# Radio-controlled skate for moving heavy machines

**Who needs it**
- Machine movers work in halls too tight for a tug. One person with a handset should drive and steer the machine from a safe distance.
- The machine stands partly on this powered skate and partly on passive skates behind it.

**Load and driving**
- Carries 20 t and tows a further 40 t on a level floor, with 24 kN of pull.
- At least 7 m/min with the full train.
- Turns on the spot under its full 20 t, on concrete with friction up to 0.6. The load keeps its heading meanwhile.
- 48 V battery supply, 4 kW of drive power.
- 250 m with the full train on one charge. The movers' chargers give 25 A.

**Size and handling**
- Load seat no higher than 260 mm.
- At most 900 mm long and 800 mm wide, everything included.
- At most 280 kg. It travels by van and is lifted by crane, hanging level.
- Clears bumps of 10 mm. Drives empty onto 5 degree ramps.

**Safety and surroundings**
- Stops and holds itself if the radio signal or the power fails, or if the operator presses stop.
- Radio control from 40 m.
- Dry industrial halls with dust and metal chips on the floor.
- Batteries and electrics can be reached without lifting the skate.

**Making it**
- 300 a year.
- The maker is a steel fabrication and machining shop. It has no patterns or press dies for this product, and it cannot grind curved grooves.

---

**1. What 20 t and 60 t mean in forces**

- Four rollers share 196 kN, so each carries 49 kN.
- The train weighs 589 kN. A pull of 24 kN covers 4% rolling resistance.
- The spot turn is harder. Each roller sits 246 mm across and 111 mm along from the centre, a radius of 270 mm. A side then needs 2 × 49 kN × 111/270 × 0.07 m = 2.82 kN m times the friction, or 1,690 N m at 0.6.
- The same turn pushes each roller sideways with 49 × 0.6 × 246/270 = 27 kN.

**2. Steering by two speeds**

Steered rollers would need a slewing bearing and an actuator each, under a 260 mm seat. I drive the left and right roller pairs separately instead. A speed difference steers, and opposite directions spin the chassis. The load must then sit on a free turntable.

**3. Rollers of 140 mm in covered bays**

- Two 40 × 90 × 38 mm sealed spherical roller bearings fit each roller. Under an 8 mm tread, the core of a 100 mm roller would be smaller than they are, so I take 140 mm.
- The tread is polyurethane of 75 Shore D, moulded over a knurled C45 core and round its shoulders.
- The tread's middle is nearer the inner bearing, which takes 32 kN standing against 17 kN at the outer. The overhung gear can raise the inner load to about 86 kN at peak pull. This size has a static rating of about 140 kN.
- The fixed 40 mm axle, in 42CrMo4, bends at 19.4 kN × 82.5 mm / 6,283 mm³ = 255 MPa standing, and about 510 MPa at peak pull, against a yield of about 650 MPa.
- The axle draws outward, and the roller then leaves its bay. Rimmed spacers stay centred until the axle's nose picks them up.

**4. Gears that stay off the floor**

- One pinion a side, its axis 100 mm above the floor, serves both axles 115 mm away. A direct mesh of module 3 would need a 55-tooth roller gear, 171 mm across: larger than the roller.
- A 5/8 inch chain breaks at about the 22 kN that peak torque puts on a wheel of this size.
- An idler solves it: 22, 19 and 35 teeth, 30 mm wide, in 16MnCr5. The roller gear is 111 mm across and clears the floor by 14.5 mm.

**5. Gear motors that lie along the travel**

- From the middle to the inner wall there are 136 mm. A 90 mm reducer with a 148 mm motor in line doesn't fit across, so I buy right-angle units.
- The total ratio is 140 × 35/22 = 223. A side gives 4.8 N m × 223 × 0.8 = 855 N m, and 2.75 times that, 2,350 N m, for 10 s.
- Both sides pull 2 × 855 / 0.07 = 24.4 kN. Speed is 4,000/223 × 0.44 m = 7.9 m/min.
- The reducer gives 591 N m of its rated 600, and 1,626 of its 1,650 peak. That margin is thin and rests on an assumed efficiency of 0.88, which the supplier must confirm.
- Spring-applied brakes of 8 N m hold 2 × 8 × 223 / 0.07 = 51 kN, more than the rated pull.

**6. A ball ring as wide as the load**

- A sliding plate at friction 0.1 would resist with 196 kN × 0.1 × 0.138 m = 2.7 kN m. That is 45% of the rated steering moment, and it would drag the load round.
- I use 70 balls of 12 mm on a 276 mm circle. The ring adds only the 4 mm gap to the height, because its races lie in the deck and the turntable.
- A ball takes 2.8 kN under a central load, and about 6 kN if everything stands on one load bar. Contact pressures are estimated at 2,400 and 3,100 MPa, against 4,200 allowed.
- The O1 race grooves are milled, hardened and lapped, since the shop cannot grind them.

**7. Weight and pull take separate paths**

- The 15 mm deck rests on the inner and end walls. A spine and four ribs support the ring between them.
- A 40 mm king pin takes the pull into the spine. A milled nose, 25 × 28 mm, stands 0.5 mm from each end wall. At the 67 kN peak it bears 96 MPa.
- Four shoulder screws only hold the deck down. Slots and head room keep the pull off them.

**8. A welded frame in S355**

- Inner and end walls are 25 mm thick, side plates 20 mm. The inner walls hold the axles' inner ends, the reducers and the overhung idler pins. The end walls carry load out to the side plates.
- Side plates and end walls all reach down to 15 mm above the floor, since raised corners would let toes in to the rollers.
- A 3 mm sheet on three M6 screws covers each bay and keeps hands out, except at its outer front corner, which is cut off for the sling.
- Two 25 mm holes in the side plates and two M12 threads in the rear wall take a four-leg sling. The folding handles only guide the empty skate.

**9. A box that can lift its nose**

- Motors fill the space under the deck, so batteries and electrics go in a stainless box in front. Fixed rigidly, its front would clear a 5 degree ramp by less than 1 mm. It hangs on two 12 mm pins and can tip up 10 degrees when its castors meet the ramp.
- Castor wheels hang 27 mm above the floor and 8 mm below the box, so they touch first.
- Motor and brake leads cross the 30 mm gap close to the hinge line and barely flex.

**10. Power and stopping**

- Two 40 Ah batteries feed a 150 A fuse, a contactor and a two-channel driver. The charging socket has a 30 A fuse.
- One receiver contact drops the contactor and the brakes. The other disables the driver and opens the brakes' return. Either stops the skate.
- The antenna stands outside the metal box.

**Making, at 300 a year**

- Frame and deck: laser-cut plate, MAG welded, powder coated. Axle seats are bored first, and the frame is welded round ground mandrels.
- Bay covers: laser-cut sheet, powder coated.
- Deck channel: milled after welding, so that distortion doesn't reach the race.
- Gears: hobbed and case hardened, bores or pilots ground.
- Axles, pins and spacers: turned. End spacers are faced to suit each welded bay, for 0.3 mm end play.
- Box: laser-cut, folded stainless 304, mostly 2 mm, TIG welded.
- Bought: gear motors, bearings, balls, batteries, driver, contactor, receiver, castors, latches.

**Assembly and service**

1. Press in the idler pins, then bolt in the gear motors, which shut the pins' heads in. Pass the plugs through the front wall.
2. Fit idlers and keepers, then rollers, axles and pinions.
3. Lower the deck; fit races, balls, turntable, cap, load bars and bay covers.
4. Pin on the finished box, plug in motors and brakes from above, fit the lid.

For service, the lid opens 105 degrees over batteries and electrics. A roller drops out under the raised skate, with its bay's cover and the deck left on. A gear motor needs the deck off, and that side's rollers, pinion and idlers out.

**Check against the brief**

- 20 t carried: to be tested. Axles, bearings and balls meet it by calculation. The end walls are estimated at no more than 72 MPa standing, and about 225 MPa at peak pull. Tread life at 49 kN is also to be tested. The load must bear on both bars and not stay parked on the treads.
- 40 t towed, 24 kN: missed. The drives give 24.4 kN if their assumed efficiency of 0.8 proves true in a test, but the load bars pass it on by friction alone, which must reach 24.4/196 = 0.12 under the machine. At peak pull that becomes 67/196 = 0.34, which bare steel can't be trusted to give, and the skate could drive out from under its load. The machine must be clamped or bolted to the turntable. What the joint can grip on the machines' bases, and how bars and turntable take its 67 kN, has to be worked out.
- 7 m/min: met at 48 V, 7.9. Under about 44 V it drops below 7; whether the battery stays above that for the 250 m has to be worked out.
- Spot turn at 0.6: met on paper. The torque is there, 1,690 of 2,350 N m. It is twice the rated torque, though, and how far the skate can turn before the motors overheat is still to be calculated. The thrust acts 70 mm below the axle and tilts the roller, while the gear's force pushes the other way, which leaves the inner bearing about 47 kN. Equal spacers don't ensure that the pair shares the thrust. If the inner bearing takes it alone, its equivalent load is at most 47 + 2.5 × 27 = 115 kN, against 140. Bearings of 40 × 80 mm would get 40 + 2.5 × 27 = 108 kN, against 90. The bearings, and the gear flanks at an estimated 1,790 MPa, are to be tested. Frequent full-load turns will wear the gears; how many they last must be known before release. The passive skates must hold the load's heading against the ball ring's small drag; to be tested.
- 48 V, 4 kW: met, two motors of 2 kW.
- 250 m: met on paper. 80 Ah / 100 A gives 48 min, or about 380 m.
- 25 A charging: met, through a 25 A socket.
- Seat height: met, 233 mm.
- Length and width: length met, 800 mm. Width missed: 717 mm with the antenna and with the handles hanging, but 2 × (320 + 12.5 + 65 + 4) = 803 mm with both raised. The handles must become 2 mm shorter.
- 280 kg: to be weighed. The pieces add up to about 257 kg.
- Level lift: four points provided; to be tested.
- 10 mm bumps: met where they pass between the rollers, 14.5 mm under the gears. Driving loaded rollers over one without the train is to be tested. With the train, a square edge is missed: under both front rollers it takes about 98 × 36/70 = 50 kN at the treads besides the train's 24, and the peak is 67. That calls for more torque; larger rollers alone would need still more.
- 5 degree ramp: met. The front wall, 129 mm ahead of the axle, has 15 mm over an 11 mm rise.
- Stop and hold: circuit and brakes provided; to be tested.
- 40 m radio: to be tested.
- Dust and chips: not shown yet. The rollers' bearings are sealed, but the ball ring is open at its rim, and the gears run greased and open; both need cleaning. Against chips, the ring still needs a seal and the gears a guard. Covers and the frame's low edges guard the bays, with the 15 mm ground clearance kept. At each of the side plates' lifting holes, the cut for the sling leaves 32 × 53 mm open above the front roller, so hands must stay out of there while the skate is on. A warning isn't enough: this opening must be guarded too.
- Access to electrics: met, from above, as long as the machine on the skate leaves the lid room to open. The movers have yet to be asked how far their machines reach over the box.
- The shop's means: met for the steel parts, without patterns, press dies or ground grooves. Who moulds the treads is to be settled.

**Loose load**

The model that follows has no joint between machine and turntable yet. That holds up its release.

design.py (build123d, millimetres) builds the pieces and their assembly, and ends with product, the parts list, where each made piece names the folder of its shop programs. Its other words: bodies: what moves as one, the first standing still; joins: how the copies of a body hold; joints: a tree, each at 0 in the pose drawn; stops: copies that meet at the end of a range; couples: gears, screws, belts and cables; rolls: how it runs on the floor; cables: drawn only; order: each copy with the way it comes from, and how far; show: about six seconds of the product at work; along: threaded on before the wire is fixed; carries: the load of its use; yearly: how many are made in a year; spec: the ratings, loads, sizes and flows of such a product; drives: what moves each axis; tools: tool points with their payload. Part 1 of 3:

FILE: design.py
"""Radio-controlled machinery skate: 20 t on the turntable, 40 t towed.

X is across, the box leads toward -Y, Z is up; the origin is on the floor under the turntable.
"""

from math import acos, atan2, cos, degrees, hypot, pi, radians, sin, tan

from build123d import *


# ---- Welded frame
HALF_WIDTH, HALF_LENGTH = 320, 240
FRAME_TOP, FRAME_BOTTOM = 159, 15  # side plates and end walls reach down all round and keep toes out of the bays
SIDE_T = 20
WALL_T = 25  # the inner walls carry the turntable's ring and the overhung idler pins
END_T = 25  # the end walls carry the load out to the side plates
SIDE_X, WALL_Y = HALF_WIDTH - SIDE_T, HALF_LENGTH - END_T
BAY_X = 161
WALL_X = BAY_X - WALL_T
LIFT_HOLE, LIFT_AT = 25, (-188, 137)
# Swivel lifting eyes screw into the rear wall; with both holes in the side plates, a four-leg sling then hangs the skate level.
LIFT_THREAD, REAR_LIFTS = 12, [(x, 128) for x in (-50, 50)]
BOLT_ROW = 145
DECK_SCREW_X, DECK_SCREW_Y, DECK_SCREW_Z = 105, -185, 143  # two in the rear wall, two reached through the lifting holes
WAY_D, WAY_X, WAY_Z = 24, 24, 115  # ways for the motor leads
LEAD_IN = 0.5
COVER_T, COVER_X, COVER_CUT = 3, 180, (268, -162)  # covers each bay from the deck's edge outward; a corner is cut off for the sling
COVER_SCREW, COVER_THREAD, COVER_DRILL, COVER_SCREWS = 6, 11, 14, (-130, 40, 205)

# ---- Folding handles, for guiding the empty skate by hand; it is lifted by its four lifting points only
ROD_D, HANDLE_W, HANDLE_DROP, HANDLE_R = 8, 90, 65, 14
HOOD_T, HOOD_W, HOOD_TOP, HOOD_REACH = 4, 128, 138, 22
CURL_W, CURL_R, CURL_RELIEF, CURL_TURN = 60, 4.5, 4, 205
PAD_T = 8  # closes the curl behind the rod
HANDLE_OUT, HANDLE_Z = PAD_T + CURL_R, 91

# ---- Rollers
AXLE_Y, ROLLER_D, ROLLER_W, ROLLER_EDGE = 111, 140, 105, 6
AXLE_Z = ROLLER_D / 2
ROLLER_X = 193.5
TREAD_T, TREAD_SIDE, TREAD_DRAFT = 8, 4, 2
SPIGOT_D, END_SPIGOT_D, HUB_BORE = 92, 102, 47  # the inner spigot clears the idler's teeth, the outer one backs the circlip's groove
BEARING_BORE, BEARING_D, BEARING_W = 40, 90, 38  # size 22308, widened for its seals
BEARING_X, BEARING_SEAT = (212, 255), BEARING_D - 0.04  # P7, since the outer rings turn
RING_ABUT, SPACER_D, END_PLAY = 78, 49, 0.3
SPACER_RIM, RIM_PLAY = 2, 0.8  # a rim keeps each spacer on the axis until the axle is in
CORE_END = 299
BORE_CLIP = (93.5, 3, 3.15)  # DIN 472 90: groove, thickness, groove width
GEAR_SCREW, GEAR_SCREW_SINK, GEAR_THREAD, GEAR_DRILL = 8, 11, 12.5, 15.5
GEAR_PIN, GEAR_PIN_L, GEAR_PIN_SINK = 10, 30, 15  # ISO 8752: four take 8.5 kN each at peak torque, and shear at 35 kN
GEAR_BOLT_R, GEAR_PILOT_D, GEAR_PILOT_L = 35, 54, 4
AXLE_PLAY, AXLE_FLAT = 0.02, (11, 2)
AXLE_END_PLAY, AXLE_NOSE = 0.2, 2.5  # the outer end has room for what the welding jig leaves out of line
SET_SCREW, SET_SCREW_SINK, SET_SCREW_X = 10, 20, SIDE_X + SIDE_T / 2
AXLE_THREAD, AXLE_PITCH, AXLE_END = 20, 1.5, 337
AXLE_RELIEF = (17.7, 4.15)  # DIN 76
WASHER_D, WASHER_T = 60, 4  # DIN 9021 M20

# ---- Final gears: 22 / 19 / 35 behind a 140:1 reducer gives 223:1, and 7.9 m/min at rated load (10 empty)
# A side gives 855 N m rated and 2350 N m for 10 s. Both pull 24 kN, which is 4% of a 60 t train.
# Turning 20 t on the spot takes 2820 N m times the floor's friction: 1690 N m at 0.6, and the peak is reached at 0.83.
# Tooth root and flank bear 290 and 1270 MPa at rated torque, and 570 and 1790 MPa in the few revolutions of such a turn.
# The gears run greased and open.
MODULE, PRESSURE_ANGLE, BACKLASH, FACE = 3, 20, 0.12, 30
PINION_TEETH = 22
IDLER_TEETH = 19
GEAR_TEETH = 35
GEAR_X, PINION_Z = BAY_X + 1, 100
PINION_HUB_D, PINION_X = 55, 155
SPLINES, OUTPUT_D, SPLINE_D, SPLINE_W = 8, 36, 42, 7  # ISO 14
END_WASHER_D, END_WASHER_T, END_WASHER_DEPTH = 46, 6, 7
IDLER_PIN_D, IDLER_BORE = 30, 34  # ISO 3547 bush 30x34x30: 18 MPa at rated torque and 51 at peak, of 140 allowed
PIN_FOOT_D, PIN_HEAD_D, PIN_HEAD_T, PIN_ROOT = 40, 43, 3, 0.8
KEEPER, KEEPER_R = (81, 20, 4), 6
KEEPER_SCREW, KEEPER_THREAD, KEEPER_DRILL = 6, 10.5, 14
PRESS = 0.03  # interference between ground and bored faces; large and turned seats take two or three times as much
IDLER_FOOT, IDLER_JOURNAL = PIN_FOOT_D + 2 * PRESS, IDLER_PIN_D - 0.02
PINION_SPAN = MODULE * (PINION_TEETH + IDLER_TEETH) / 2
GEAR_SPAN = MODULE * (GEAR_TEETH + IDLER_TEETH) / 2
AXLE_SPAN = hypot(AXLE_Y, AXLE_Z - PINION_Z)
IDLER_ANGLE = atan2(AXLE_Z - PINION_Z, AXLE_Y) - acos((PINION_SPAN**2 + AXLE_SPAN**2 - GEAR_SPAN**2) / (2 * PINION_SPAN * AXLE_SPAN))
IDLER_Y, IDLER_Z = PINION_SPAN * cos(IDLER_ANGLE), PINION_Z + PINION_SPAN * sin(IDLER_ANGLE)

# ---- Braked right-angle gear motors
REDUCER_RATIO, MOTOR_RPM, MOTOR_TORQUE = 140, 4000, 4.8
EFFICIENCY, OVERLOAD = 0.8, 2.75  # 0.88 in the reducer and 0.91 in the final gears; the driver gives 135 A for 10 s, against 49 A rated
FLANGE_BOLT, DECK_SCREW, BAR_SCREW, END_SCREW, CAP_SCREW = 10, 8, 10, 8, 12
FLANGE_BOLTS = [(-38, BOLT_ROW), (38, BOLT_ROW), (-52, 90), (52, 90), (0, 28)]
FLANGE_W, REDUCER_DEPTH, PILOT_D, PILOT_L = 120, 90, 70, 18
FLANGE_GRIP, FLANGE_THREAD = 14, 20
MOTOR_X, MOTOR_Z, MOTOR_D, MOTOR_L, BRAKE_D, BRAKE_L = 80, 70, 110, 148, 100, 45
OUTLET_R, OUTLET_ANGLE, OUTLET_Y = 62, 55, 168  # where the motor's own leads leave it

# ---- Deck and turntable
DECK_W, DECK_T, DECK_R = 356, 15, 10
DECK_TOP = FRAME_TOP + DECK_T
TABLE_D, TABLE_T, TABLE_GAP = 300, 30, 4
TABLE_Z = DECK_TOP + TABLE_GAP
TABLE_TOP = TABLE_Z + TABLE_T
GRIP_RADII, GRIP_TOOL, GRIP_DEPTH = range(38, 135, 16), 5, 1.2
BAR_W, BAR_H, BAR_L, BAR_X, BAR_SCREW_Y = 35, 25, 212, 75, 80
BAR_SINK = 11
# The ball ring carries the whole load, and both bars stand inside it. 20 t give 2.8 kN and 2400 MPa a ball,
# and 6.2 kN and 3100 MPa if they stand on one bar; ISO 76 allows 4200 MPa.
BALL_D, BALL_COUNT, RACE_R = 12, 70, 138
CHANNEL_W, RACE_W, RACE_T, GROOVE_R, GROOVE_DEPTH = 18, 17.6, 7, 6.2, 2.5
BALL_Z = DECK_TOP - GROOVE_DEPTH + BALL_D / 2
BOSS_D, BOSS_H = 80, 45
BOSS_Z = DECK_TOP - BOSS_H
DRAIN_D, DRAIN_R = 6.6, 100
SPINE_T, SPINE_BOTTOM, SPINE_BELLY, SPINE_TOE, SPINE_END = 25, 60, 130, 110, WALL_Y - 2.5
SPINE_NOSE, NOSE_H, NOSE_LEAD = WALL_Y - 0.5, 28, 5  # a milled nose at each end hands the pull to the end wall, above the grommets
RIB_Y, RIB_T, RIB_H, RIB_END = 110, 25, 30, WALL_X - 2.5  # under the ball ring, between spine and inner walls
DECK_LUG, DECK_LUG_GAP = (40, 28, 15), 2
SHOULDER_D, SHOULDER_L, SHOULDER_GRIP = 10, 10, 7  # ISO 7379: the screws seat on the lugs and hold the deck down with play
DECK_SLOT, REAR_GRIP = 4, 5  # slots for the front screws and room under the rear ones' heads keep the pull off them
KING_FOOT_D, KING_COLLAR_D, KING_D = 50, 58, 40
BUSH_D, BUSH_L = 48, 20
CAP_D, CAP_T, END_FLOAT = 60, 9, 0.3

# ---- Battery box
SHEET, SHEET_R = 2, 2
BOX_REAR, BOX_FRONT, BOX_FLOOR, LID_TOP = -270, -547, 35, 165
STEP_Y, STEP_Z, STEP_X = -467, 73, 243
BOX_SIDE_X = 285
LID_FRONT, LID_KNEE, LID_HEM = -550, 120, 106
SLOPE_Y = LID_FRONT + LID_TOP - LID_KNEE
CHIN_Y = BOX_FRONT + STEP_Z - BOX_FLOOR
FRONT_TOP, REAR_TOP = 117, 160.5
PANEL_T, PANEL_HALF, PANEL_Y, PANEL_SILL, PANEL_TOP = 1.5, 108, -534, 92, 131
FITTING_Z, LAMP_X, METER_X, BUTTON_X = 112.5, 67, -19, 37
LAMP_HOLE, BUTTON_HOLE, METER_HOLE = 16, 16, (58.5, 28.5)
LATCH_X, LATCH_PIVOT, LOOP_PIVOT, LOOP_BAR, LOOP_WIRE = 200, (99, 8), (87, 5.5), (119, 6), 3
HINGE_X, HINGE_Y, HINGE_Z, HINGE_W, LID_OPENS = 285, -264, 163, 36, 105
HINGE_STUDS = [(side * HINGE_X + x, 140) for side in (1, -1) for x in (-10, 10)]
CASTOR_Y, CASTOR_HOLES = -497, (54, 38)
CASTOR_D, CASTOR_W, CASTOR_TRAIL, CASTOR_DROP = 38, 20, 8, 27
SOCKET_AT, SOCKET_HOLE = (-515, 103), 22  # charging socket
ANTENNA_AT, ANTENNA_HOLE, ANTENNA_L = (-480, 122), 6.5, 90  # stands out square from the left side, its ground plane
GLAND_HOLE, GLAND_L = 25, 16
MOTOR_LEAD, BRAKE_LEAD = (7, 4, 3), (4.5, 0, -5)  # diameter and place in the gland

# ---- Box hinge
PIVOT_Y, PIVOT_Z, PIVOT_D, TIP_UP = -255, 112, 12, 10
LUG_X, LUG_T, LUG_R, LUG_ROOT, LUG_BEVEL = 274.5, 12, 13, 36, 4
LUG_REACH = -HALF_LENGTH - PIVOT_Y
HANGER_T, HANGER_GAP, HANGER_EDGE, HANGER_FOOT, HANGER_PAD = 6, 1, 12, 61, 12
HANGER_RISE = (LUG_REACH - HANGER_EDGE * cos(radians(TIP_UP))) / sin(radians(TIP_UP))
FORK_W = LUG_T + 2 * (HANGER_GAP + HANGER_T)
PIVOT_HEAD, PIVOT_CLIP = (18, 3), (9, 1.1, 1.5)  # DIN 6799 9

# ---- Inside the box
FLOOR_TOP = BOX_FLOOR + SHEET
PACK_X, PACK_Y, PACK = 160, -367, (242, 184, 121)  # 104 cells of size 21700 in 5.4 litres
PACK_EAR = (-PACK[0] / 2 - 10, 62)
PACK_PAD, PACK_PAD_R, PACK_PAD_X = (30, 150, 7), 4, 245
PACK_POLES = {"plus": 60, "minus": 80}  # heights
PACK_STRAP, PACK_DISH = (25, 150, 2), (80, 100, 10)  # lifting strap, and the room for the fingers under it
POST_D, POST_L, POST_BARB, COLLAR_L = 8, 12, 0.4, 2  # the power plugs lock in a groove of their posts
PLUG_D, PLUG_L, ELBOW_OUT = 14, 30, 11
MOUNT_T, MOUNT_HALF, MOUNT_Y, MOUNT_TOP, MOUNT_FOOT = 3, 238, -465, 158, 28
WINDOW = (78, 51, 148)  # width, sill and lintel
FOOT_STUDS = [(x, -483) for x in (-226, 0, 229)]
PACK_STUDS = [(side * (PACK_X + PACK_EAR[0]), PACK_Y + way * PACK_EAR[1]) for side in (1, -1) for way in (1, -1)]
DRIVER_AT, DRIVER_HOLES = (-139, 100), [(x, y) for x in (-77, 77) for y in (-42, 42)]
FUSE_AT, FUSE_HOLES, FUSE_STUDS = (112, 64), [(-39, -6), (39, -6)], (-25, 25)
CONTACTOR_AT, CONTACTOR_HOLES, CONTACTOR_STUDS = (196, 75), [(-31, 24), (31, 24)], (-11, 11)
TERMINAL, TERMINAL_OUT, TERMINAL_L = 8, 36, 14  # studs of fuse holder and contactor
LINK_W, LINK_T = 18, 3
CABLE_LUG, BARREL_D = (16, 36, 2.5), 11  # DIN 46235
RECEIVER_AT, RECEIVER_HOLES = (192, 132), [(-35, 0), (35, 0)]
EAR_T, SMALL_STUD, FLOOR_STUD, FOOT_HOLE, WINDOW_R = 3, 4, 5, 6, 6
UNIT_STUDS = [(at[0] + x, at[1] + z) for at, holes in ((DRIVER_AT, DRIVER_HOLES), (FUSE_AT, FUSE_HOLES), (CONTACTOR_AT, CONTACTOR_HOLES),
                                                       (RECEIVER_AT, RECEIVER_HOLES)) for x, z in holes]
BOARD_AT, BOARD, BOARD_T, STANDOFF_L = (94, 124), (100, 62), 1.6, 8
BOARD_HOLES = [(x, y) for x in (-45, 45) for y in (-26, 26)]
BOARD_Y = MOUNT_Y + MOUNT_T - STANDOFF_L
BOARD_PLUGS = {"left brake": (-32, -25), "right brake": (-17, -25), "supply": (-3, -25), "panel": (20, -25), "contactor": (44, -14),
               "receiver": (44, 6), "driver": (-24, 25)}

# ---- Fasteners: pitch, clearance hole, cap head, countersunk head, hexagon socket
METRIC = {3: (0.5, 3.4, 5.5, 6.7, 2.5), 4: (0.7, 4.5, 7, 9, 3), 5: (0.8, 5.5, 8.5, 11.2, 4), 6: (1, 6.6, 10, 13.4, 5),
          8: (1.25, 9, 13, 17.9, 6), 10: (1.5, 11, 16, 22.4, 8), 12: (1.75, 13.5, 18, 26.9, 10)}
TAP_DRILL = {6: 5, 8: 6.8, 10: 8.5, 12: 10.2}
LOCK_NUTS = {4: (7, 3.2, 5), 5: (8, 4.7, 6.2), 20: (30, 7, 12)}  # across flats, hexagon, height
ON_BASE = (Align.CENTER, Align.CENTER, Align.MIN)
UNDER_TOP = (Align.CENTER, Align.CENTER, Align.MAX)


# ================================================================ sketches that many pieces share
def outline(corners, plane=Plane.XY):
    """A polygon; a corner's third number is its radius."""
    with BuildSketch() as sketch:
        with BuildLine():
            Polyline(*[corner[:2] for corner in corners], close=True)
        make_face()
        for x, y, radius in [corner for corner in corners if len(corner) == 3]:
            fillet(sketch.vertices().sort_by_distance((x, y, 0))[0], radius)
    return plane * sketch.sketch


def turned(corners):
    """The half section (radius, z) of a turned piece; a corner's third number is its chamfer."""
    points = []
    for before, corner, after in zip(corners[-1:] + corners, corners, corners[1:] + corners):
        at = Vector(*corner[:2])
        sides = [at + (Vector(*other[:2]) - at).normalized() * corner[2] for other in (before, after)] if len(corner) == 3 else [at]
        points += [(point.X, point.Y) for point in sides]
    return outline(points, Plane.XZ)


def ring(bore, outside, height, edge=0.3):
    """The half section of a plain ring with broken edges."""
    return turned([(bore / 2, 0, edge), (outside / 2, 0, edge), (outside / 2, height, edge), (bore / 2, height, edge)])


def folded(line, thickness, radius, plane):
    """The section of a sheet that lies to the left of a line and is bent at its corners."""
    points = [Vector(*point) for point in line]
    ways = [(b - a).normalized() for a, b in zip(points, points[1:])]
    near, far = [], []
    for point, before, after in zip(points, ways[:1] + ways, ways + ways[-1:]):
        other = point + Vector(-before.Y - after.Y, before.X + after.X) * (thickness / (1 + before.dot(after)))
        turn = round(before.cross(after).Z, 6)
        near.append((point.X, point.Y, radius + thickness * (turn > 0))[: 3 if turn else 2])
        far.append((other.X, other.Y, radius + thickness * (turn < 0))[: 3 if turn else 2])
    return outline(near + far[::-1], plane)


def involute(teeth, z=0):
    """The outline of a spur gear, with a tooth on +X."""
    pitch = MODULE * teeth / 2
    base, root, tip = pitch * cos(radians(PRESSURE_ANGLE)), pitch - 1.25 * MODULE, pitch + MODULE
    rolled = lambda r: tan(acos(min(base / r, 1))) - acos(min(base / r, 1))
    half = lambda r: (pi * MODULE / 2 - BACKLASH) / (2 * pitch) + rolled(pitch) - rolled(r)
    polar = lambda r, angle: (r * cos(angle), r * sin(angle))
    radii = [base + (tip - base) * (k / 5) ** 1.5 for k in range(6)]
    with BuildLine() as tooth:
        for side in (-1, 1):
            Line(polar(root, side * half(base)), polar(base, side * half(base)))
            Spline(*[polar(r, side * half(r)) for r in radii])
        ThreePointArc(*[polar(tip, side * half(tip)) for side in (-1, 0, 1)])
        ThreePointArc(*[polar(root, pi / teeth + side * (pi / teeth - half(base))) for side in (-1, 0, 1)])
    with BuildSketch(Plane.XY.offset(z)) as sketch:
        make_face([edge.rotate(Axis.Z, 360 * k / teeth) for k in range(teeth) for edge in tooth.edges()])
    return sketch.sketch


def splines(reach, z=0):
    """The outline of straight-sided splines that stand this far from the axis."""
    half = SPLINE_W / 2
    arm = [Vector(reach, -half), Vector(reach, half), Vector(half / tan(pi / SPLINES), half)]
    return outline([tuple(point.rotate(Axis.Z, 360 * k / SPLINES))[:2] for k in range(SPLINES) for point in arm], Plane.XY.offset(z))


def slab(x, y, z, mode=Mode.ADD):
    """Adds a block between two values on each axis."""
    with Locations((min(x), min(y), min(z))):
        Box(*[abs(b - a) for a, b in (x, y, z)], align=Align.MIN, mode=mode)


def drum(d, start, end, at=(0, 0), plane=Plane.XY, mode=Mode.ADD):
    """Adds a cylinder between two heights over a plane."""
    with Locations(plane.location * Pos(*at, min(start, end))):
        Cylinder(d / 2, abs(end - start), align=ON_BASE, mode=mode)


def bore(d, start, end, at=(0, 0), plane=Plane.XY):
    drum(d, start, end, at, plane, Mode.SUBTRACT)


def on_circle(radius, first, count=4):
    return [(radius * cos(radians(first + 360 * k / count)), radius * sin(radians(first + 360 * k / count))) for k in range(count)]


def counterbore(screw):
    return METRIC[screw][2] + 1


def rims(part, d, z):
    """The round edges of one diameter at one height."""
    return [edge for edge in part.edges().filter_by(GeomType.CIRCLE) if abs(edge.radius - d / 2) < 1e-4 and abs(edge.arc_center.Z - z) < 1e-4]


# ================================================================ frame
def make_side_plate():
    with BuildPart() as part:
        slab((-WALL_Y, WALL_Y), (FRAME_BOTTOM, FRAME_TOP), (0, SIDE_T))
        bore(LIFT_HOLE, 0, SIDE_T, LIFT_AT)
        for y in COVER_SCREWS:
            bore(COVER_SCREW, -FRAME_TOP, COVER_THREAD - FRAME_TOP, (y, SIDE_T / 2), Plane.XZ)
            bore(TAP_DRILL[COVER_SCREW], -FRAME_TOP, COVER_DRILL - FRAME_TOP, (y, SIDE_T / 2), Plane.XZ)
        for y in (-AXLE_Y, AXLE_Y):
            bore(BEARING_BORE, 0, SIDE_T, (y, AXLE_Z))
        chamfer(rims(part, BEARING_BORE, 0) + rims(part, BEARING_BORE, SIDE_T), LEAD_IN)
        for y in (-AXLE_Y, AXLE_Y):
            with Locations(Plane.XZ.offset(-FRAME_BOTTOM).location * Pos(y, SIDE_T / 2)):
                CounterBoreHole(SET_SCREW / 2, METRIC[SET_SCREW][1] / 2, SET_SCREW_SINK, AXLE_Z - FRAME_BOTTOM)
    return part.part


PIN_COUNTERBORE = PIN_HEAD_D + 1


def make_right_inner_wall():
    """Carries the axles' inner ends, the idler pins and the reducer; its top face looks into the roller bay."""
    with BuildPart() as part:
        slab((-WALL_Y, WALL_Y), (FRAME_BOTTOM, FRAME_TOP), (0, WALL_T))
        bore(PILOT_D, 0, WALL_T, (0, PINION_Z))
        with Locations(*[(*at, WALL_T) for at in FLANGE_BOLTS]):
            CounterBoreHole(METRIC[FLANGE_BOLT][1] / 2, counterbore(FLANGE_BOLT) / 2, WALL_T - FLANGE_GRIP)
        for way in (-1, 1):
            bore(BEARING_BORE, 0, WALL_T, (way * AXLE_Y, AXLE_Z))
            bore(PIN_FOOT_D, 0, WALL_T, (way * IDLER_Y, IDLER_Z))
            bore(PIN_COUNTERBORE, 0, PIN_HEAD_T, (way * IDLER_Y, IDLER_Z))
        for width, floor in ((METRIC[SHOULDER_D][1], 0), (counterbore(SHOULDER_D), SHOULDER_GRIP)):
            with BuildSketch(Plane.XY.offset(floor)):
                with Locations((DECK_SCREW_Y, DECK_SCREW_Z)):
                    SlotCenterToCenter(DECK_SLOT, width)
            extrude(amount=WALL_T - floor, mode=Mode.SUBTRACT)
        axle_rims = [rim for rim in rims(part, BEARING_BORE, WALL_T) if abs(rim.arc_center.Y - AXLE_Z) < 1e-4]
        chamfer(axle_rims + rims(part, PILOT_D, 0) + rims(part, PIN_FOOT_D, PIN_HEAD_T), LEAD_IN)
    return part.part


def make_left_inner_wall():
    return mirror(make_right_inner_wall(), Plane.YZ)


def make_rear_wall():
    with BuildPart() as part:
        slab((-HALF_WIDTH, HALF_WIDTH), (FRAME_BOTTOM, FRAME_TOP), (0, END_T))
        with Locations(*[(x, DECK_SCREW_Z, END_T) for x in (-DECK_SCREW_X, DECK_SCREW_X)]):
            CounterBoreHole(METRIC[SHOULDER_D][1] / 2, counterbore(SHOULDER_D) / 2, END_T - REAR_GRIP)
        for at in REAR_LIFTS:
            bore(LIFT_THREAD, 0, END_T, at)
    return part.part


def make_bay_cover():
    """Lies on side plate and end walls; turned over, it fits the other bay."""
    with BuildPart() as part:
        extrude(outline([(COVER_X, -HALF_LENGTH), (COVER_CUT[0], -HALF_LENGTH), (*COVER_CUT, 8), (HALF_WIDTH, COVER_CUT[1]),
                         (HALF_WIDTH, HALF_LENGTH), (COVER_X, HALF_LENGTH)]), COVER_T)
        for y in COVER_SCREWS:
            bore(METRIC[COVER_SCREW][1], 0, COVER_T, (SIDE_X + SIDE_T / 2, y))
    return part.part


def make_front_wall():
    with BuildPart() as part:
        slab((-HALF_WIDTH, HALF_WIDTH), (FRAME_BOTTOM, FRAME_TOP), (0, END_T))
        for x in (-WAY_X, WAY_X):
            bore(WAY_D, 0, END_T, (x, WAY_Z))
    return part.part


def lug_outline():
    """The eye is at the origin; +X points to the front wall."""
    return outline([(-LUG_R, -LUG_R, LUG_R - 1), (LUG_REACH, -LUG_ROOT / 2), (LUG_REACH, LUG_ROOT / 2), (-LUG_R, LUG_R, LUG_R - 1)])


def make_box_lug():
    """Its root is bevelled on both sides, and the weld is dressed flush so that the hangers pass."""
    with BuildPart() as part:
        extrude(lug_outline(), LUG_T)
        chamfer(part.faces().sort_by(Axis.X)[-1].edges().filter_by(Axis.Y), LUG_BEVEL)
        bore(PIVOT_D, 0, LUG_T)
    return part.part


HOOD_Y = CURL_R + HOOD_T  # top of the hood over the handle's pivot
HOOD_LINE = [(0, HOOD_TOP - HANDLE_Z), (0, CURL_R), (HOOD_REACH, CURL_R)]


def make_handle_plate():
    """Its tongue curls round the handle, and its wings stop the handle level; the origin is on the side plate, level with the pivot."""
    with BuildPart() as part:
        extrude(folded(HOOD_LINE, HOOD_T, HOOD_T, Plane.XY), HOOD_W / 2, both=True)
        slab((2 * HOOD_T, HOOD_REACH), (0, HOOD_Y), (-CURL_W / 2 - CURL_RELIEF, CURL_W / 2 + CURL_RELIEF), Mode.SUBTRACT)
        with BuildSketch():
            with BuildLine():
                inside, outside = [CenterArc((HANDLE_OUT, 0), r, 90, -CURL_TURN) for r in (CURL_R, HOOD_Y)]
                Line(inside @ 1, outside @ 1)
                Polyline(inside @ 0, (2 * HOOD_T, CURL_R), (2 * HOOD_T, HOOD_Y), outside @ 0)
            make_face()
        extrude(amount=CURL_W / 2, both=True)
    return part.part


def make_handle_pad():
    with BuildPart() as part:
        slab((-CURL_W / 2, CURL_W / 2), (-HOOD_Y, CURL_R), (0, PAD_T))
    return part.part


HANDLE_JOINT = 1  # the rod's ends meet inside the curl


def make_handle():
    half = HANDLE_W / 2
    with BuildPart() as part:
        with BuildLine() as path:
            FilletPolyline((HANDLE_JOINT / 2, 0), (half, 0), (half, -HANDLE_DROP), (-half, -HANDLE_DROP), (-half, 0), (-HANDLE_JOINT / 2, 0),
                           radius=HANDLE_R)
        with BuildSketch(Plane.YZ.offset(HANDLE_JOINT / 2)):
            Circle(ROD_D / 2)
        sweep(path=path.wire())
    return part.part


# ================================================================ rollers and gears: z points away from the skate's middle
CORE_D = ROLLER_D - 2 * TREAD_T
CORE_X = (ROLLER_X + TREAD_SIDE, ROLLER_X + ROLLER_W - TREAD_SIDE)
BORE_CLIP_X = BEARING_X[1] + BEARING_W
GEAR_END = GEAR_X + FACE
GEAR_SCREWS, GEAR_PINS = on_circle(GEAR_BOLT_R, 45), on_circle(GEAR_BOLT_R, 0)


def core_section():
    return turned([(HUB_BORE / 2, GEAR_END + GEAR_PILOT_L + 1), (GEAR_PILOT_D / 2, GEAR_END + GEAR_PILOT_L + 1),
                   (GEAR_PILOT_D / 2, GEAR_END, LEAD_IN), (SPIGOT_D / 2, GEAR_END), (SPIGOT_D / 2, CORE_X[0]),
                   (CORE_D / 2, CORE_X[0], 1), (CORE_D / 2, CORE_X[1], 1), (END_SPIGOT_D / 2, CORE_X[1]), (END_SPIGOT_D / 2, CORE_END),
                   (BEARING_SEAT / 2, CORE_END, 1), (BEARING_SEAT / 2, BEARING_X[0]), (RING_ABUT / 2, BEARING_X[0]),
                   (RING_ABUT / 2, BEARING_X[0] - 1.5), (HUB_BORE / 2, BEARING_X[0] - 1.5)])


def make_roller_core():
    """Its rim is knurled, so that the tread is keyed as well as bonded; the gear is screwed and pinned to its inner end."""
    groove, _, width = BORE_CLIP
    with BuildPart() as part:
        revolve(core_section())
        bore(groove, BORE_CLIP_X, BORE_CLIP_X + width)
        for at in GEAR_SCREWS:
            bore(GEAR_SCREW, GEAR_END, GEAR_END + GEAR_THREAD, at)
            bore(TAP_DRILL[GEAR_SCREW], GEAR_END, GEAR_END + GEAR_DRILL, at)
        for at in GEAR_PINS:
            bore(GEAR_PIN, GEAR_END, GEAR_END + GEAR_PIN_SINK, at)
    return part.part


def tread_section():
    """The tread's outside, down to the core's spigots; its flanks lean for the mould."""
    lean = (ROLLER_D - SPIGOT_D) / 2 * tan(radians(TREAD_DRAFT))
    end = ROLLER_X + ROLLER_W
    return outline([(SPIGOT_D / 2, ROLLER_X), (ROLLER_D / 2, ROLLER_X + lean, ROLLER_EDGE), (ROLLER_D / 2, end - lean, ROLLER_EDGE),
                    (END_SPIGOT_D / 2, end), (END_SPIGOT_D / 2, end - ROLLER_W / 2), (SPIGOT_D / 2, end - ROLLER_W / 2)], Plane.XZ)


def make_tread():
    """Polyurethane of 75 Shore D, moulded into the knurl of the primed rim and round its shoulders; it carries 49 kN."""
    with BuildPart() as part:
        revolve(tread_section())
        revolve(turned([(0, CORE_X[0]), (CORE_D / 2, CORE_X[0], 1), (CORE_D / 2, CORE_X[1], 1), (0, CORE_X[1])]), mode=Mode.SUBTRACT)
    return part.part


AXLE_SHOULDER, AXLE_SEAT = HALF_WIDTH, BEARING_BORE - AXLE_PLAY
AXLE_NECK, AXLE_NECK_X = BEARING_BORE - AXLE_END_PLAY, SIDE_X - 2
AXLE_FLAT_Y = AXLE_FLAT[1] - BEARING_BORE / 2


def make_axle():
    """Washer and nut are its head, and a set screw under the side plate locks it: it is drawn outward, and the roller drops out."""
    seat, neck, thread, relief = AXLE_SEAT / 2, AXLE_NECK / 2, AXLE_THREAD / 2, AXLE_RELIEF[0] / 2
    with BuildPart() as part:
        revolve(turned([(0, WALL_X), (seat, WALL_X, AXLE_NOSE), (seat, AXLE_NECK_X), (neck, AXLE_NECK_X + 1),
                        (neck, AXLE_SHOULDER, LEAD_IN), (relief, AXLE_SHOULDER),
                        (relief, AXLE_SHOULDER + AXLE_RELIEF[1]), (thread, AXLE_SHOULDER + AXLE_RELIEF[1]), (thread, AXLE_END, 2), (0, AXLE_END)]))
        slab((-seat, seat), (-seat, AXLE_FLAT_Y), (SET_SCREW_X - AXLE_FLAT[0] / 2, SET_SCREW_X + AXLE_FLAT[0] / 2), Mode.SUBTRACT)
    return part.part


SPACER_L = BEARING_X[1] - BEARING_X[0] - BEARING_W
SPACER_BORE = BEARING_BORE + 0.3
INNER_RIM, END_RIM = 1.5, 3.5  # where the rims begin, clear of seal and circlip


def make_hub_spacer():
    """Takes the roller's side thrust to the inner wall."""
    with BuildPart() as part:
        revolve(ring(SPACER_BORE, HUB_BORE - RIM_PLAY, BEARING_X[0] - BAY_X, 0.3))
    return part.part


def rimmed(length, housing, start):
    """The half section of a spacer on the axle, with a rim that centres it in the bore round it."""
    rim = (housing - RIM_PLAY) / 2
    return turned([(SPACER_BORE / 2, 0, LEAD_IN), (SPACER_D / 2, 0), (SPACER_D / 2, start), (rim, start), (rim, start + SPACER_RIM),
                   (SPACER_D / 2, start + SPACER_RIM), (SPACER_D / 2, length), (SPACER_BORE / 2, length, LEAD_IN)])


def make_inner_spacer():
    with BuildPart() as part:
        revolve(rimmed(SPACER_L, RING_ABUT + 2, INNER_RIM))
    return part.part


def make_outer_spacer():
    with BuildPart() as part:
        revolve(ring(RING_ABUT + 2, BEARING_D - 0.4, SPACER_L, LEAD_IN))
    return part.part


def make_end_spacer():
    """Its outer end is faced to suit the welded bay, which leaves the roller its end play."""
    with BuildPart() as part:
        revolve(rimmed(SIDE_X - BORE_CLIP_X - END_PLAY, BEARING_D, END_RIM))
    return part.part


def blank(teeth):
    """The radius over a gear's teeth."""
    return MODULE * (teeth + 2) / 2


GEAR_PILOT = GEAR_PILOT_D - 0.03
SPLINE_FLOOR = SPLINE_D / 2 + 0.3


def make_roller_gear():
    """Its pilot enters the roller's core."""
    with BuildPart() as part:
        extrude(involute(GEAR_TEETH), FACE)
        drum(GEAR_PILOT, FACE, FACE + GEAR_PILOT_L)
        bore(HUB_BORE, 0, FACE + GEAR_PILOT_L)
        chamfer(rims(part, GEAR_PILOT, FACE + GEAR_PILOT_L) + rims(part, HUB_BORE, 0), LEAD_IN)
        for at in GEAR_SCREWS:
            bore(METRIC[GEAR_SCREW][1], 0, FACE, at)
            bore(counterbore(GEAR_SCREW), 0, GEAR_SCREW_SINK, at)
        for at in GEAR_PINS:
            bore(GEAR_PIN, 0, FACE, at)
    return part.part


def make_idler():
    with BuildPart() as part:
        extrude(involute(IDLER_TEETH), FACE)
        bore(IDLER_BORE, 0, FACE)
        chamfer(rims(part, IDLER_BORE, 0) + rims(part, IDLER_BORE, FACE), LEAD_IN)
    return part.part


PINION_HUB = GEAR_X - PINION_X
PINION_SEAT, END_WASHER_SINK = PINION_HUB + FACE - END_WASHER_DEPTH, END_WASHER_D + 0.5


def make_pinion():
    with BuildPart() as part:
        extrude(involute(PINION_TEETH, PINION_HUB), FACE)
        drum(PINION_HUB_D, 0, PINION_HUB)
        bore(OUTPUT_D, 0, PINION_SEAT)
        bore(END_WASHER_SINK, PINION_SEAT, PINION_HUB + FACE)
        chamfer(rims(part, OUTPUT_D, 0) + rims(part, PINION_HUB_D, 0), LEAD_IN)
        extrude(splines(SPLINE_FLOOR), PINION_SEAT, dir=(0, 0, 1), mode=Mode.SUBTRACT)
    return part.part


def sunk_washer(d, thickness, screw):
    """The half section of a washer for a countersunk screw."""
    hole, head = METRIC[screw][1] / 2, METRIC[screw][3] / 2
    return turned([(hole, 0), (d / 2, 0, LEAD_IN), (d / 2, thickness, LEAD_IN), (head, thickness), (hole, thickness - head + hole)])


def make_end_washer():
    with BuildPart() as part:
        revolve(sunk_washer(END_WASHER_D, END_WASHER_T, END_SCREW))
    return part.part


IDLER_SHOULDER, IDLER_PIN_END = GEAR_X - 0.1, GEAR_END + 0.2


def make_idler_pin():
    """Is pressed through the inner wall, and the reducer shuts its head in. Both meshes load it with 46 kN at peak torque:
    260 MPa in the pin, and 430 MPa at the edge of its seat, where 530 are allowed."""
    head, foot, journal = PIN_HEAD_D / 2, IDLER_FOOT / 2, IDLER_JOURNAL / 2
    with BuildPart() as part:
        revolve(turned([(0, WALL_X + 0.2), (head, WALL_X + 0.2, LEAD_IN), (head, WALL_X + PIN_HEAD_T), (foot, WALL_X + PIN_HEAD_T),
                        (foot, IDLER_SHOULDER, LEAD_IN), (journal, IDLER_SHOULDER, PIN_ROOT), (journal, IDLER_PIN_END, LEAD_IN), (0, IDLER_PIN_END)]))
        bore(KEEPER_SCREW, IDLER_PIN_END - KEEPER_THREAD, IDLER_PIN_END)
        bore(TAP_DRILL[KEEPER_SCREW], IDLER_PIN_END - KEEPER_DRILL, IDLER_PIN_END)
    return part.part


def make_idler_keeper():
    """Lies between the treads, across the ends of both pins, and keeps the idlers on them."""
    with BuildPart() as part:
        with BuildSketch():
            RectangleRounded(*KEEPER[:2], KEEPER_R)
            with Locations((-IDLER_Y, 0), (IDLER_Y, 0)):
                Circle(METRIC[KEEPER_SCREW][1] / 2, mode=Mode.SUBTRACT)
        extrude(amount=KEEPER[2])
    return part.part


# ================================================================ deck and turntable
def band(width, start, end):
    """The section of a flat ring on the balls' circle."""
    return turned([(RACE_R - width / 2, start), (RACE_R + width / 2, start), (RACE_R + width / 2, end), (RACE_R - width / 2, end)])


GROOVE_Z = RACE_T - GROOVE_DEPTH + GROOVE_R


def make_race_ring():
    """One lies in the deck's channel and one in the turntable's; both are hardened, and greased through the gap at the rim."""
    with BuildPart() as part:
        revolve(band(RACE_W, 0, RACE_T))
        # The groove is milled before hardening and lapped in, where a race grinder would finish it
        with Locations((0, 0, GROOVE_Z)):
            Torus(RACE_R, GROOVE_R, mode=Mode.SUBTRACT)
    return part.part


DRAINS = on_circle(DRAIN_R, 45)
BOSS_HOLE = BOSS_D + 0.1


def make_deck():
    """Rests on the top edges of the inner and end walls."""
    with BuildPart() as part:
        with BuildSketch():
            RectangleRounded(DECK_W, 2 * HALF_LENGTH, DECK_R)
        extrude(amount=DECK_T)
        bore(BOSS_HOLE, 0, DECK_T)
        revolve(band(CHANNEL_W, DECK_T - RACE_T, DECK_T), mode=Mode.SUBTRACT)
        for at in DRAINS:
            bore(DRAIN_D, 0, DECK_T, at)
    return part.part


def make_spine():
    """Carries the ribs and the front and rear of the ball ring, and takes the pull from the king pin's boss to the end walls."""
    half = [(SPINE_BELLY, SPINE_BOTTOM, 40), (SPINE_END, SPINE_TOE, 10), (SPINE_END, FRAME_TOP - NOSE_H - NOSE_LEAD),
            (SPINE_NOSE, FRAME_TOP - NOSE_H), (SPINE_NOSE, FRAME_TOP), (BOSS_HOLE / 2, FRAME_TOP), (BOSS_HOLE / 2, BOSS_Z, 2)]
    with BuildPart() as part:
        extrude(outline(half + [(-y, *rest) for y, *rest in half[::-1]]), SPINE_T)
    return part.part


def make_deck_rib():
    """The origin is under the deck's middle; it passes over the motor."""
    with BuildPart() as part:
        extrude(outline([(SPINE_T / 2, 0), (SPINE_T / 2, -RIB_H), (RIB_END, -RIB_H, 10), (RIB_END, 0)]), RIB_T)
    return part.part


def make_deck_lug():
    length, height, thickness = DECK_LUG
    with BuildPart() as part:
        extrude(outline([(-length / 2, 0), (-length / 2, -height, 6), (length / 2, -height, 6), (length / 2, 0)]), thickness)
        bore(DECK_SCREW, 0, thickness, (0, DECK_SCREW_Z - FRAME_TOP))
    return part.part


def make_king_boss():
    with BuildPart() as part:
        revolve(turned([(KING_FOOT_D / 2, 0, LEAD_IN), (BOSS_D / 2, 0, 2), (BOSS_D / 2, BOSS_H, LEAD_IN), (KING_FOOT_D / 2, BOSS_H, 1)]))
    return part.part


KING_COLLAR, KING_TOP = TABLE_GAP - 1, TABLE_GAP + BUSH_L + END_FLOAT
KING_THREAD, KING_DRILL = 22, 28
KING_FOOT, KING_JOURNAL = KING_FOOT_D + 2 * PRESS, KING_D - 0.2  # the bush closes by its press


def make_king_pin():
    """Takes the pull, and none of the weight; z = 0 is the deck's top."""
    foot, journal = KING_FOOT / 2, KING_JOURNAL / 2
    with BuildPart() as part:
        revolve(turned([(0, 1 - BOSS_H), (foot, 1 - BOSS_H, 1), (foot, 0), (KING_COLLAR_D / 2, 0), (KING_COLLAR_D / 2, KING_COLLAR, LEAD_IN),
                        (journal, KING_COLLAR), (journal, KING_TOP, 1), (0, KING_TOP)]))
        bore(CAP_SCREW, KING_TOP - KING_THREAD, KING_TOP)
        bore(TAP_DRILL[CAP_SCREW], KING_TOP - KING_DRILL, KING_TOP)
    return part.part


def make_turntable_bush():
    with BuildPart() as part:
        revolve(ring(KING_D, BUSH_D + 3 * PRESS, BUSH_L, LEAD_IN))
    return part.part


BAR_SCREWS = [(x, y) for x in (-BAR_X, BAR_X) for y in (-BAR_SCREW_Y, BAR_SCREW_Y)]
TABLE_CHANNEL = BALL_Z + BALL_D / 2 - GROOVE_DEPTH + RACE_T - TABLE_Z


def table_section():
    return turned([(BUSH_D / 2, 0, 1), (TABLE_D / 2, 0, LEAD_IN), (TABLE_D / 2, TABLE_T, 1), (CAP_D / 2 + 1, TABLE_T, LEAD_IN),
                   (CAP_D / 2 + 1, BUSH_L), (BUSH_D / 2, BUSH_L)])


def make_turntable():
    with BuildPart() as part:
        revolve(table_section())
        revolve(band(CHANNEL_W, 0, TABLE_CHANNEL), mode=Mode.SUBTRACT)
        with BuildSketch(Plane.XZ):
            with Locations(*[(r, TABLE_T - GRIP_DEPTH + GRIP_TOOL / 2) for r in GRIP_RADII]):
                Circle(GRIP_TOOL / 2)
        revolve(mode=Mode.SUBTRACT)
        for at in BAR_SCREWS:
            bore(BAR_SCREW, 0, TABLE_T, at)
    return part.part


def make_cap():
    with BuildPart() as part:
        revolve(sunk_washer(CAP_D, CAP_T, CAP_SCREW))
    return part.part


def make_load_bar():
    with BuildPart() as part:
        Box(BAR_L, BAR_W, BAR_H, align=ON_BASE)
        with Locations((-BAR_SCREW_Y, 0, BAR_H), (BAR_SCREW_Y, 0, BAR_H)):
            CounterBoreHole(METRIC[BAR_SCREW][1] / 2, counterbore(BAR_SCREW) / 2, BAR_SINK)
    return part.part


# ================================================================ battery box
TRAY_LINE = [(BOX_FRONT, FRONT_TOP), (BOX_FRONT, STEP_Z), (CHIN_Y, BOX_FLOOR), (BOX_REAR, BOX_FLOOR), (BOX_REAR, REAR_TOP)]
LID_LINE = [(BOX_REAR, LID_TOP), (SLOPE_Y, LID_TOP), (LID_FRONT, LID_KNEE), (LID_FRONT, LID_HEM)]
STEP_LINE = [(STEP_Y + SHEET, BOX_FLOOR), (STEP_Y + SHEET, STEP_Z + SHEET), (BOX_FRONT, STEP_Z + SHEET)]
STEP_TOP = STEP_Z + SHEET
MITRE = SHEET * tan(radians(22.5))  # how far the inside of a 45 degree fold lies from its outside
LID_NOTCH, LID_NOTCH_HALF = 134, PANEL_HALF + PANEL_T + 1  # the panel's notch ends on the slope at this height


def make_tray():
    with BuildPart() as part:
        extrude(folded(TRAY_LINE, SHEET, SHEET_R, Plane.YZ), HALF_WIDTH, both=True)
        for side in (-1, 1):
            slab((side * STEP_X, side * HALF_WIDTH), (BOX_FRONT, STEP_Y + SHEET), (BOX_FLOOR, STEP_TOP), Mode.SUBTRACT)
            bore(GLAND_HOLE, -BOX_REAR, SHEET - BOX_REAR, (side * WAY_X, WAY_Z), Plane.XZ)
        slab((-PANEL_HALF, PANEL_HALF), (BOX_FRONT, BOX_FRONT + SHEET), (PANEL_SILL, FRONT_TOP), Mode.SUBTRACT)
        for at in HINGE_STUDS:
            bore(SMALL_STUD, -BOX_REAR, SHEET - BOX_REAR, at, Plane.XZ)
        for at in FOOT_STUDS + PACK_STUDS:
            bore(FLOOR_STUD, BOX_FLOOR, FLOOR_TOP, at)
    return part.part


def make_lid():
    with BuildPart() as part:
        extrude(folded(LID_LINE, SHEET, SHEET_R, Plane.YZ), HALF_WIDTH, both=True)
        y = LID_FRONT + LID_NOTCH - LID_KNEE
        notch = outline([(y - 10, LID_NOTCH + 10), (LID_FRONT - 10, LID_HEM), (y, LID_HEM), (y + 10, LID_NOTCH - 10)], Plane.YZ)
        extrude(notch, LID_NOTCH_HALF, both=True, mode=Mode.SUBTRACT)
    return part.part


def box_side_outline():
    rear, front, top = BOX_REAR - SHEET, BOX_FRONT + SHEET, LID_TOP - SHEET
    brow = SLOPE_Y + MITRE
    return outline([(STEP_Y + SHEET, FLOOR_TOP), (rear, FLOOR_TOP, SHEET_R), (rear, REAR_TOP), (rear - 28, REAR_TOP), (rear - 28, top),
                    (brow, top, SHEET_R), (front, top + front - brow),
                    (front, STEP_TOP), (STEP_Y + SHEET, STEP_TOP, SHEET_R + SHEET)])


def make_right_side():
    with BuildPart() as part:
        extrude(box_side_outline(), SHEET)
    return part.part


def make_left_side():
    with BuildPart() as part:
        extrude(box_side_outline(), SHEET)
        bore(SOCKET_HOLE, 0, SHEET, SOCKET_AT)
        bore(ANTENNA_HOLE, 0, SHEET, ANTENNA_AT)
    return part.part


STEP_W = HALF_WIDTH - STEP_X
CASTOR_BOLTS = [(x * CASTOR_HOLES[0] / 2, y * CASTOR_HOLES[1] / 2) for x in (-1, 1) for y in (-1, 1)]


def make_castor_step():
    with BuildPart() as part:
        extrude(folded(STEP_LINE, SHEET, SHEET_R, Plane.YZ), STEP_W / 2, both=True)
        for x, y in CASTOR_BOLTS:
            bore(METRIC[5][1], STEP_Z, STEP_TOP, (x, CASTOR_Y + y))
    return part.part


def make_step_cheek():
    with BuildPart() as part:
        extrude(outline([(CHIN_Y + MITRE, FLOOR_TOP, SHEET_R), (STEP_Y + SHEET, FLOOR_TOP), (STEP_Y + SHEET, STEP_TOP),
                         (BOX_FRONT + SHEET, STEP_TOP), (BOX_FRONT + SHEET, STEP_Z + MITRE, SHEET_R)]), SHEET)
    return part.part


PANEL_DEPTH = PANEL_Y - BOX_FRONT - SHEET
SILL_HALF, PANEL_FOOT = PANEL_HALF - PANEL_T, PANEL_SILL + PANEL_T
CHEEK_LINE = [(x * (PANEL_HALF + PANEL_T), z) for x, z in ((-1, PANEL_DEPTH), (-1, -PANEL_T), (1, -PANEL_T), (1, PANEL_DEPTH))]
SILL_LINE = [(PANEL_SILL - PANEL_T, PANEL_DEPTH), (PANEL_SILL - PANEL_T, -PANEL_T), (PANEL_FOOT + PANEL_T, -PANEL_T)]
PANEL_HOLES = ((-LAMP_X, LAMP_HOLE), (LAMP_X, LAMP_HOLE), (BUTTON_X, BUTTON_HOLE))


def make_panel():
    """A niche with a sill and two cheeks; its face lies on z = 0, and y is the height."""
    with BuildPart() as part:
        extrude(folded(CHEEK_LINE, PANEL_T, PANEL_T, Plane.XZ.offset(-PANEL_FOOT)), PANEL_TOP - PANEL_FOOT, dir=(0, 1, 0))
        extrude(folded(SILL_LINE, PANEL_T, PANEL_T, Plane.YZ), SILL_HALF, both=True)
        extrude(outline([(PANEL_TOP, PANEL_T), (PANEL_TOP, PANEL_DEPTH), (PANEL_TOP - PANEL_DEPTH + PANEL_T, PANEL_DEPTH)], Plane.YZ),
                PANEL_HALF + PANEL_T, both=True, mode=Mode.SUBTRACT)
        for x, d in PANEL_HOLES:
            bore(d, -PANEL_T, 0, (x, FITTING_Z))
        with Locations((METER_X, FITTING_Z, 0)):
            Box(*METER_HOLE, PANEL_T, align=UNDER_TOP, mode=Mode.SUBTRACT)
    return part.part


def make_hanger():
    """Its pad rests on the front wall, and its top corner meets that wall when the box has tipped up. The eye is at the origin."""
    back, pad, foot = BOX_REAR - PIVOT_Y, LUG_REACH, HANGER_FOOT - PIVOT_Z
    with BuildPart() as part:
        extrude(outline([(back, foot), (pad, foot, 2), (pad, foot + HANGER_PAD), (HANGER_EDGE, foot + HANGER_PAD + 6), (HANGER_EDGE, HANGER_RISE),
                         (back, HANGER_RISE)]), HANGER_T)
        bore(PIVOT_D, 0, HANGER_T)
    return part.part


PIVOT_GROOVE = FORK_W + 0.5
PIVOT_L = PIVOT_GROOVE + PIVOT_CLIP[2] + 3

def make_hanger_pin():
    shank, head, groove = (PIVOT_D - 0.25) / 2, PIVOT_HEAD[0] / 2, PIVOT_CLIP[0] / 2
    with BuildPart() as part:
        revolve(turned([(0, -PIVOT_HEAD[1]), (head, -PIVOT_HEAD[1], LEAD_IN), (head, 0), (shank, 0), (shank, PIVOT_GROOVE), (groove, PIVOT_GROOVE),
                        (groove, PIVOT_GROOVE + PIVOT_CLIP[2]),
                        (shank, PIVOT_GROOVE + PIVOT_CLIP[2]), (shank, PIVOT_L, 1), (0, PIVOT_L)]))
    return part.part


MOUNT_LINE = [(MOUNT_Y + MOUNT_T - MOUNT_FOOT - MOUNT_T, FLOOR_TOP), (MOUNT_Y + MOUNT_T, FLOOR_TOP), (MOUNT_Y + MOUNT_T, MOUNT_TOP)]
BOARD_POSTS = [(BOARD_AT[0] + x, BOARD_AT[1] + z) for x, z in BOARD_HOLES]
STANDOFF_D = 4.2


def make_mounting_plate():
    """Carries the electrics and spreads the driver's heat into the tray."""
    with BuildPart() as part:
        extrude(folded(MOUNT_LINE, MOUNT_T, MOUNT_T, Plane.YZ), MOUNT_HALF, both=True)
        with BuildSketch(Plane.XZ.offset(-MOUNT_Y)):
            with Locations((0, (WINDOW[1] + WINDOW[2]) / 2)):
                RectangleRounded(WINDOW[0], WINDOW[2] - WINDOW[1], WINDOW_R)
            with Locations(*UNIT_STUDS):
                Circle(SMALL_STUD / 2)
            with Locations(*BOARD_POSTS):
                Circle(STANDOFF_D / 2)
        extrude(amount=-MOUNT_T, mode=Mode.SUBTRACT)
        for at in FOOT_STUDS:
            bore(FOOT_HOLE, FLOOR_TOP, FLOOR_TOP + MOUNT_T, at)
    return part.part


LINK_L = CONTACTOR_AT[0] - FUSE_AT[0] - FUSE_STUDS[1]


def make_fuse_link():
    """Carries the battery current from the main fuse to the contactor."""
    with BuildPart() as part:
        with BuildSketch():
            with Locations((LINK_L / 2, 0)):
                RectangleRounded(LINK_L + LINK_W, LINK_W, 4)
            with Locations((0, 0), (LINK_L, 0)):
                Circle(METRIC[TERMINAL][1] / 2, mode=Mode.SUBTRACT)
        extrude(amount=LINK_T)
    return part.part


def make_battery_pad():
    """Drawn free: the shut lid squeezes it onto the battery's outer end."""
    with BuildPart() as part:
        with BuildSketch():
            RectangleRounded(*PACK_PAD[:2], PACK_PAD_R)
        extrude(amount=PACK_PAD[2])
    return part.part


def make_relay_board():
    with BuildPart() as part:
        with BuildSketch():
            Rectangle(*BOARD)
            with Locations(*BOARD_HOLES):
                Circle(1.6, mode=Mode.SUBTRACT)
        extrude(amount=BOARD_T)
    return part.part


# ================================================================ bought: fasteners
def hexagon(across, z):
    with BuildSketch(Plane.XY.offset(z)) as sketch:
        RegularPolygon(across / 2, 6, major_radius=False)
    return sketch.sketch


def make_cap_screw(d, length):
    _, _, head, _, socket = METRIC[d]
    with BuildPart() as part:
        revolve(turned([(0, -length), (d / 2, -length, min(0.6, 0.12 * d)), (d / 2, 0), (head / 2, 0), (head / 2, d, d / 10), (0, d)]))
        extrude(hexagon(socket, d), -0.55 * d, mode=Mode.SUBTRACT)
    return part.part


def make_sunk_screw(d, length):
    head = METRIC[d][3]
    with BuildPart() as part:
        revolve(turned([(0, -length), (d / 2, -length, d / 10), (d / 2, (d - head) / 2), (head / 2, 0), (0, 0)]))
        extrude(hexagon({8: 5, 12: 8}[d], 0), -0.4 * d, mode=Mode.SUBTRACT)
    return part.part


def make_shoulder_screw():
    head, thread = METRIC[SHOULDER_D][2] / 2, DECK_SCREW / 2
    with BuildPart() as part:
        revolve(turned([(0, -SHOULDER_L - 13), (thread, -SHOULDER_L - 13, 0.6), (thread, -SHOULDER_L), (SHOULDER_D / 2, -SHOULDER_L),
                        (SHOULDER_D / 2, 0), (head, 0), (head, 7, 0.7), (0, 7)]))
        extrude(hexagon(5, 7), -4, mode=Mode.SUBTRACT)
    return part.part


def make_set_screw(d, length):
    with BuildPart() as part:
        revolve(turned([(0, -length), (d / 2, -length, 0.6), (d / 2, 0), (0, 0)]))
        extrude(hexagon(d / 2, 0), -0.6 * d, mode=Mode.SUBTRACT)
    return part.part


def make_button_screw(d, length):
    with BuildPart() as part:
        revolve(turned([(0, -length), (d / 2, -length, 0.6), (d / 2, 0), (0.95 * d, 0), (0.95 * d, 0.08 * d), (0.86 * d, 0.22 * d),
                        (0.38 * d, 0.55 * d), (0, 0.55 * d)]))
        extrude(hexagon(0.6 * d, 0.55 * d), -0.35 * d, mode=Mode.SUBTRACT)
    return part.part


def make_lock_nut(d):
    across, flats, height = LOCK_NUTS[d]
    corner, edge = across / 2 / cos(radians(30)), 0.06 * across
    with BuildPart() as part:
        extrude(hexagon(across, 0), height)
        revolve(turned([(d / 2, 0), (across / 2, 0), (corner + 0.1, edge), (corner + 0.1, flats - edge), (across / 2, flats),
                        (0.47 * across, flats), (0.46 * across, (2 * flats + height) / 3), (0.37 * across, height), (d / 2, height)]),
                        mode=Mode.INTERSECT)
    return part.part


def make_nut(d, across, height):
    with BuildPart() as part:
        extrude(hexagon(across, 0), height)
        revolve(turned([(d / 2, 0), (across / 2, 0), (0.6 * across, 1), (0.6 * across, height - 1), (across / 2, height), (d / 2, height)]),
                mode=Mode.INTERSECT)
    return part.part


def make_stud(d, length):
    with BuildPart() as part:
        revolve(turned([(0, 0), (d / 2, 0), (d / 2, length, 0.12 * d), (0, length)]))
    return part.part


def make_ring(inside, outside, height):
    with BuildPart() as part:
        drum(outside, 0, height)
        bore(inside, 0, height)
    return part.part


def make_circlip(inside, outside, thickness, gap):
    with BuildPart() as part:
        drum(outside, 0, thickness)
        bore(inside, 0, thickness)
        slab((-outside, 0), (-gap / 2, gap / 2), (0, thickness), Mode.SUBTRACT)
    return part.part


def make_spring_pin():
    """Drawn as it sits in its hole."""
    with BuildPart() as part:
        revolve(ring(GEAR_PIN - 4, GEAR_PIN + PRESS, GEAR_PIN_L, 0.8))
        slab((0, GEAR_PIN), (-0.4, 0.4), (0, GEAR_PIN_L), Mode.SUBTRACT)
    return part.part


def make_ball():
    with BuildPart() as part:
        Sphere(BALL_D / 2)
    return part.part


def make_bearing_inner():
    """Inner ring with both rows of rollers."""
    with BuildPart() as part:
        revolve(turned([(BEARING_BORE / 2, 0, 1.5), (25, 0), (25, 6), (35, 6), (38, 18), (26, 18), (26, 20), (38, 20), (35, 32), (25, 32),
                        (25, BEARING_W), (BEARING_BORE / 2, BEARING_W, 1.5)]))
    return part.part


def make_bearing_outer():
    """Outer ring with both seals."""
    with BuildPart() as part:
        revolve(turned([(39, 0), (BEARING_D / 2, 0, 1.5), (BEARING_D / 2, BEARING_W, 1.5), (39, BEARING_W), (39, 37.5), (25.1, 37.5), (25.1, 36),
                        (35.05, 36), (35.05, 32),
                        (38.05, 20), (38.05, 18), (35.05, 6), (35.05, 2), (25.1, 2), (25.1, 0.5), (39, 0.5)]))
    return part.part


def make_idler_bush():
    with BuildPart() as part:
        revolve(turned([(IDLER_PIN_D / 2 + 0.03, 0, PIN_ROOT), (IDLER_BORE / 2 + PRESS, 0, LEAD_IN), (IDLER_BORE / 2 + PRESS, FACE, LEAD_IN),
                        (IDLER_PIN_D / 2 + 0.03, FACE, PIN_ROOT)]))
    return part.part


def make_grommet():
    with BuildPart() as part:
        revolve(turned([(9, -2), (15, -2), (15, 0), (WAY_D / 2, 0), (WAY_D / 2, END_T), (13, END_T), (WAY_D / 2, END_T + 2), (9, END_T + 2)]))
    return part.part
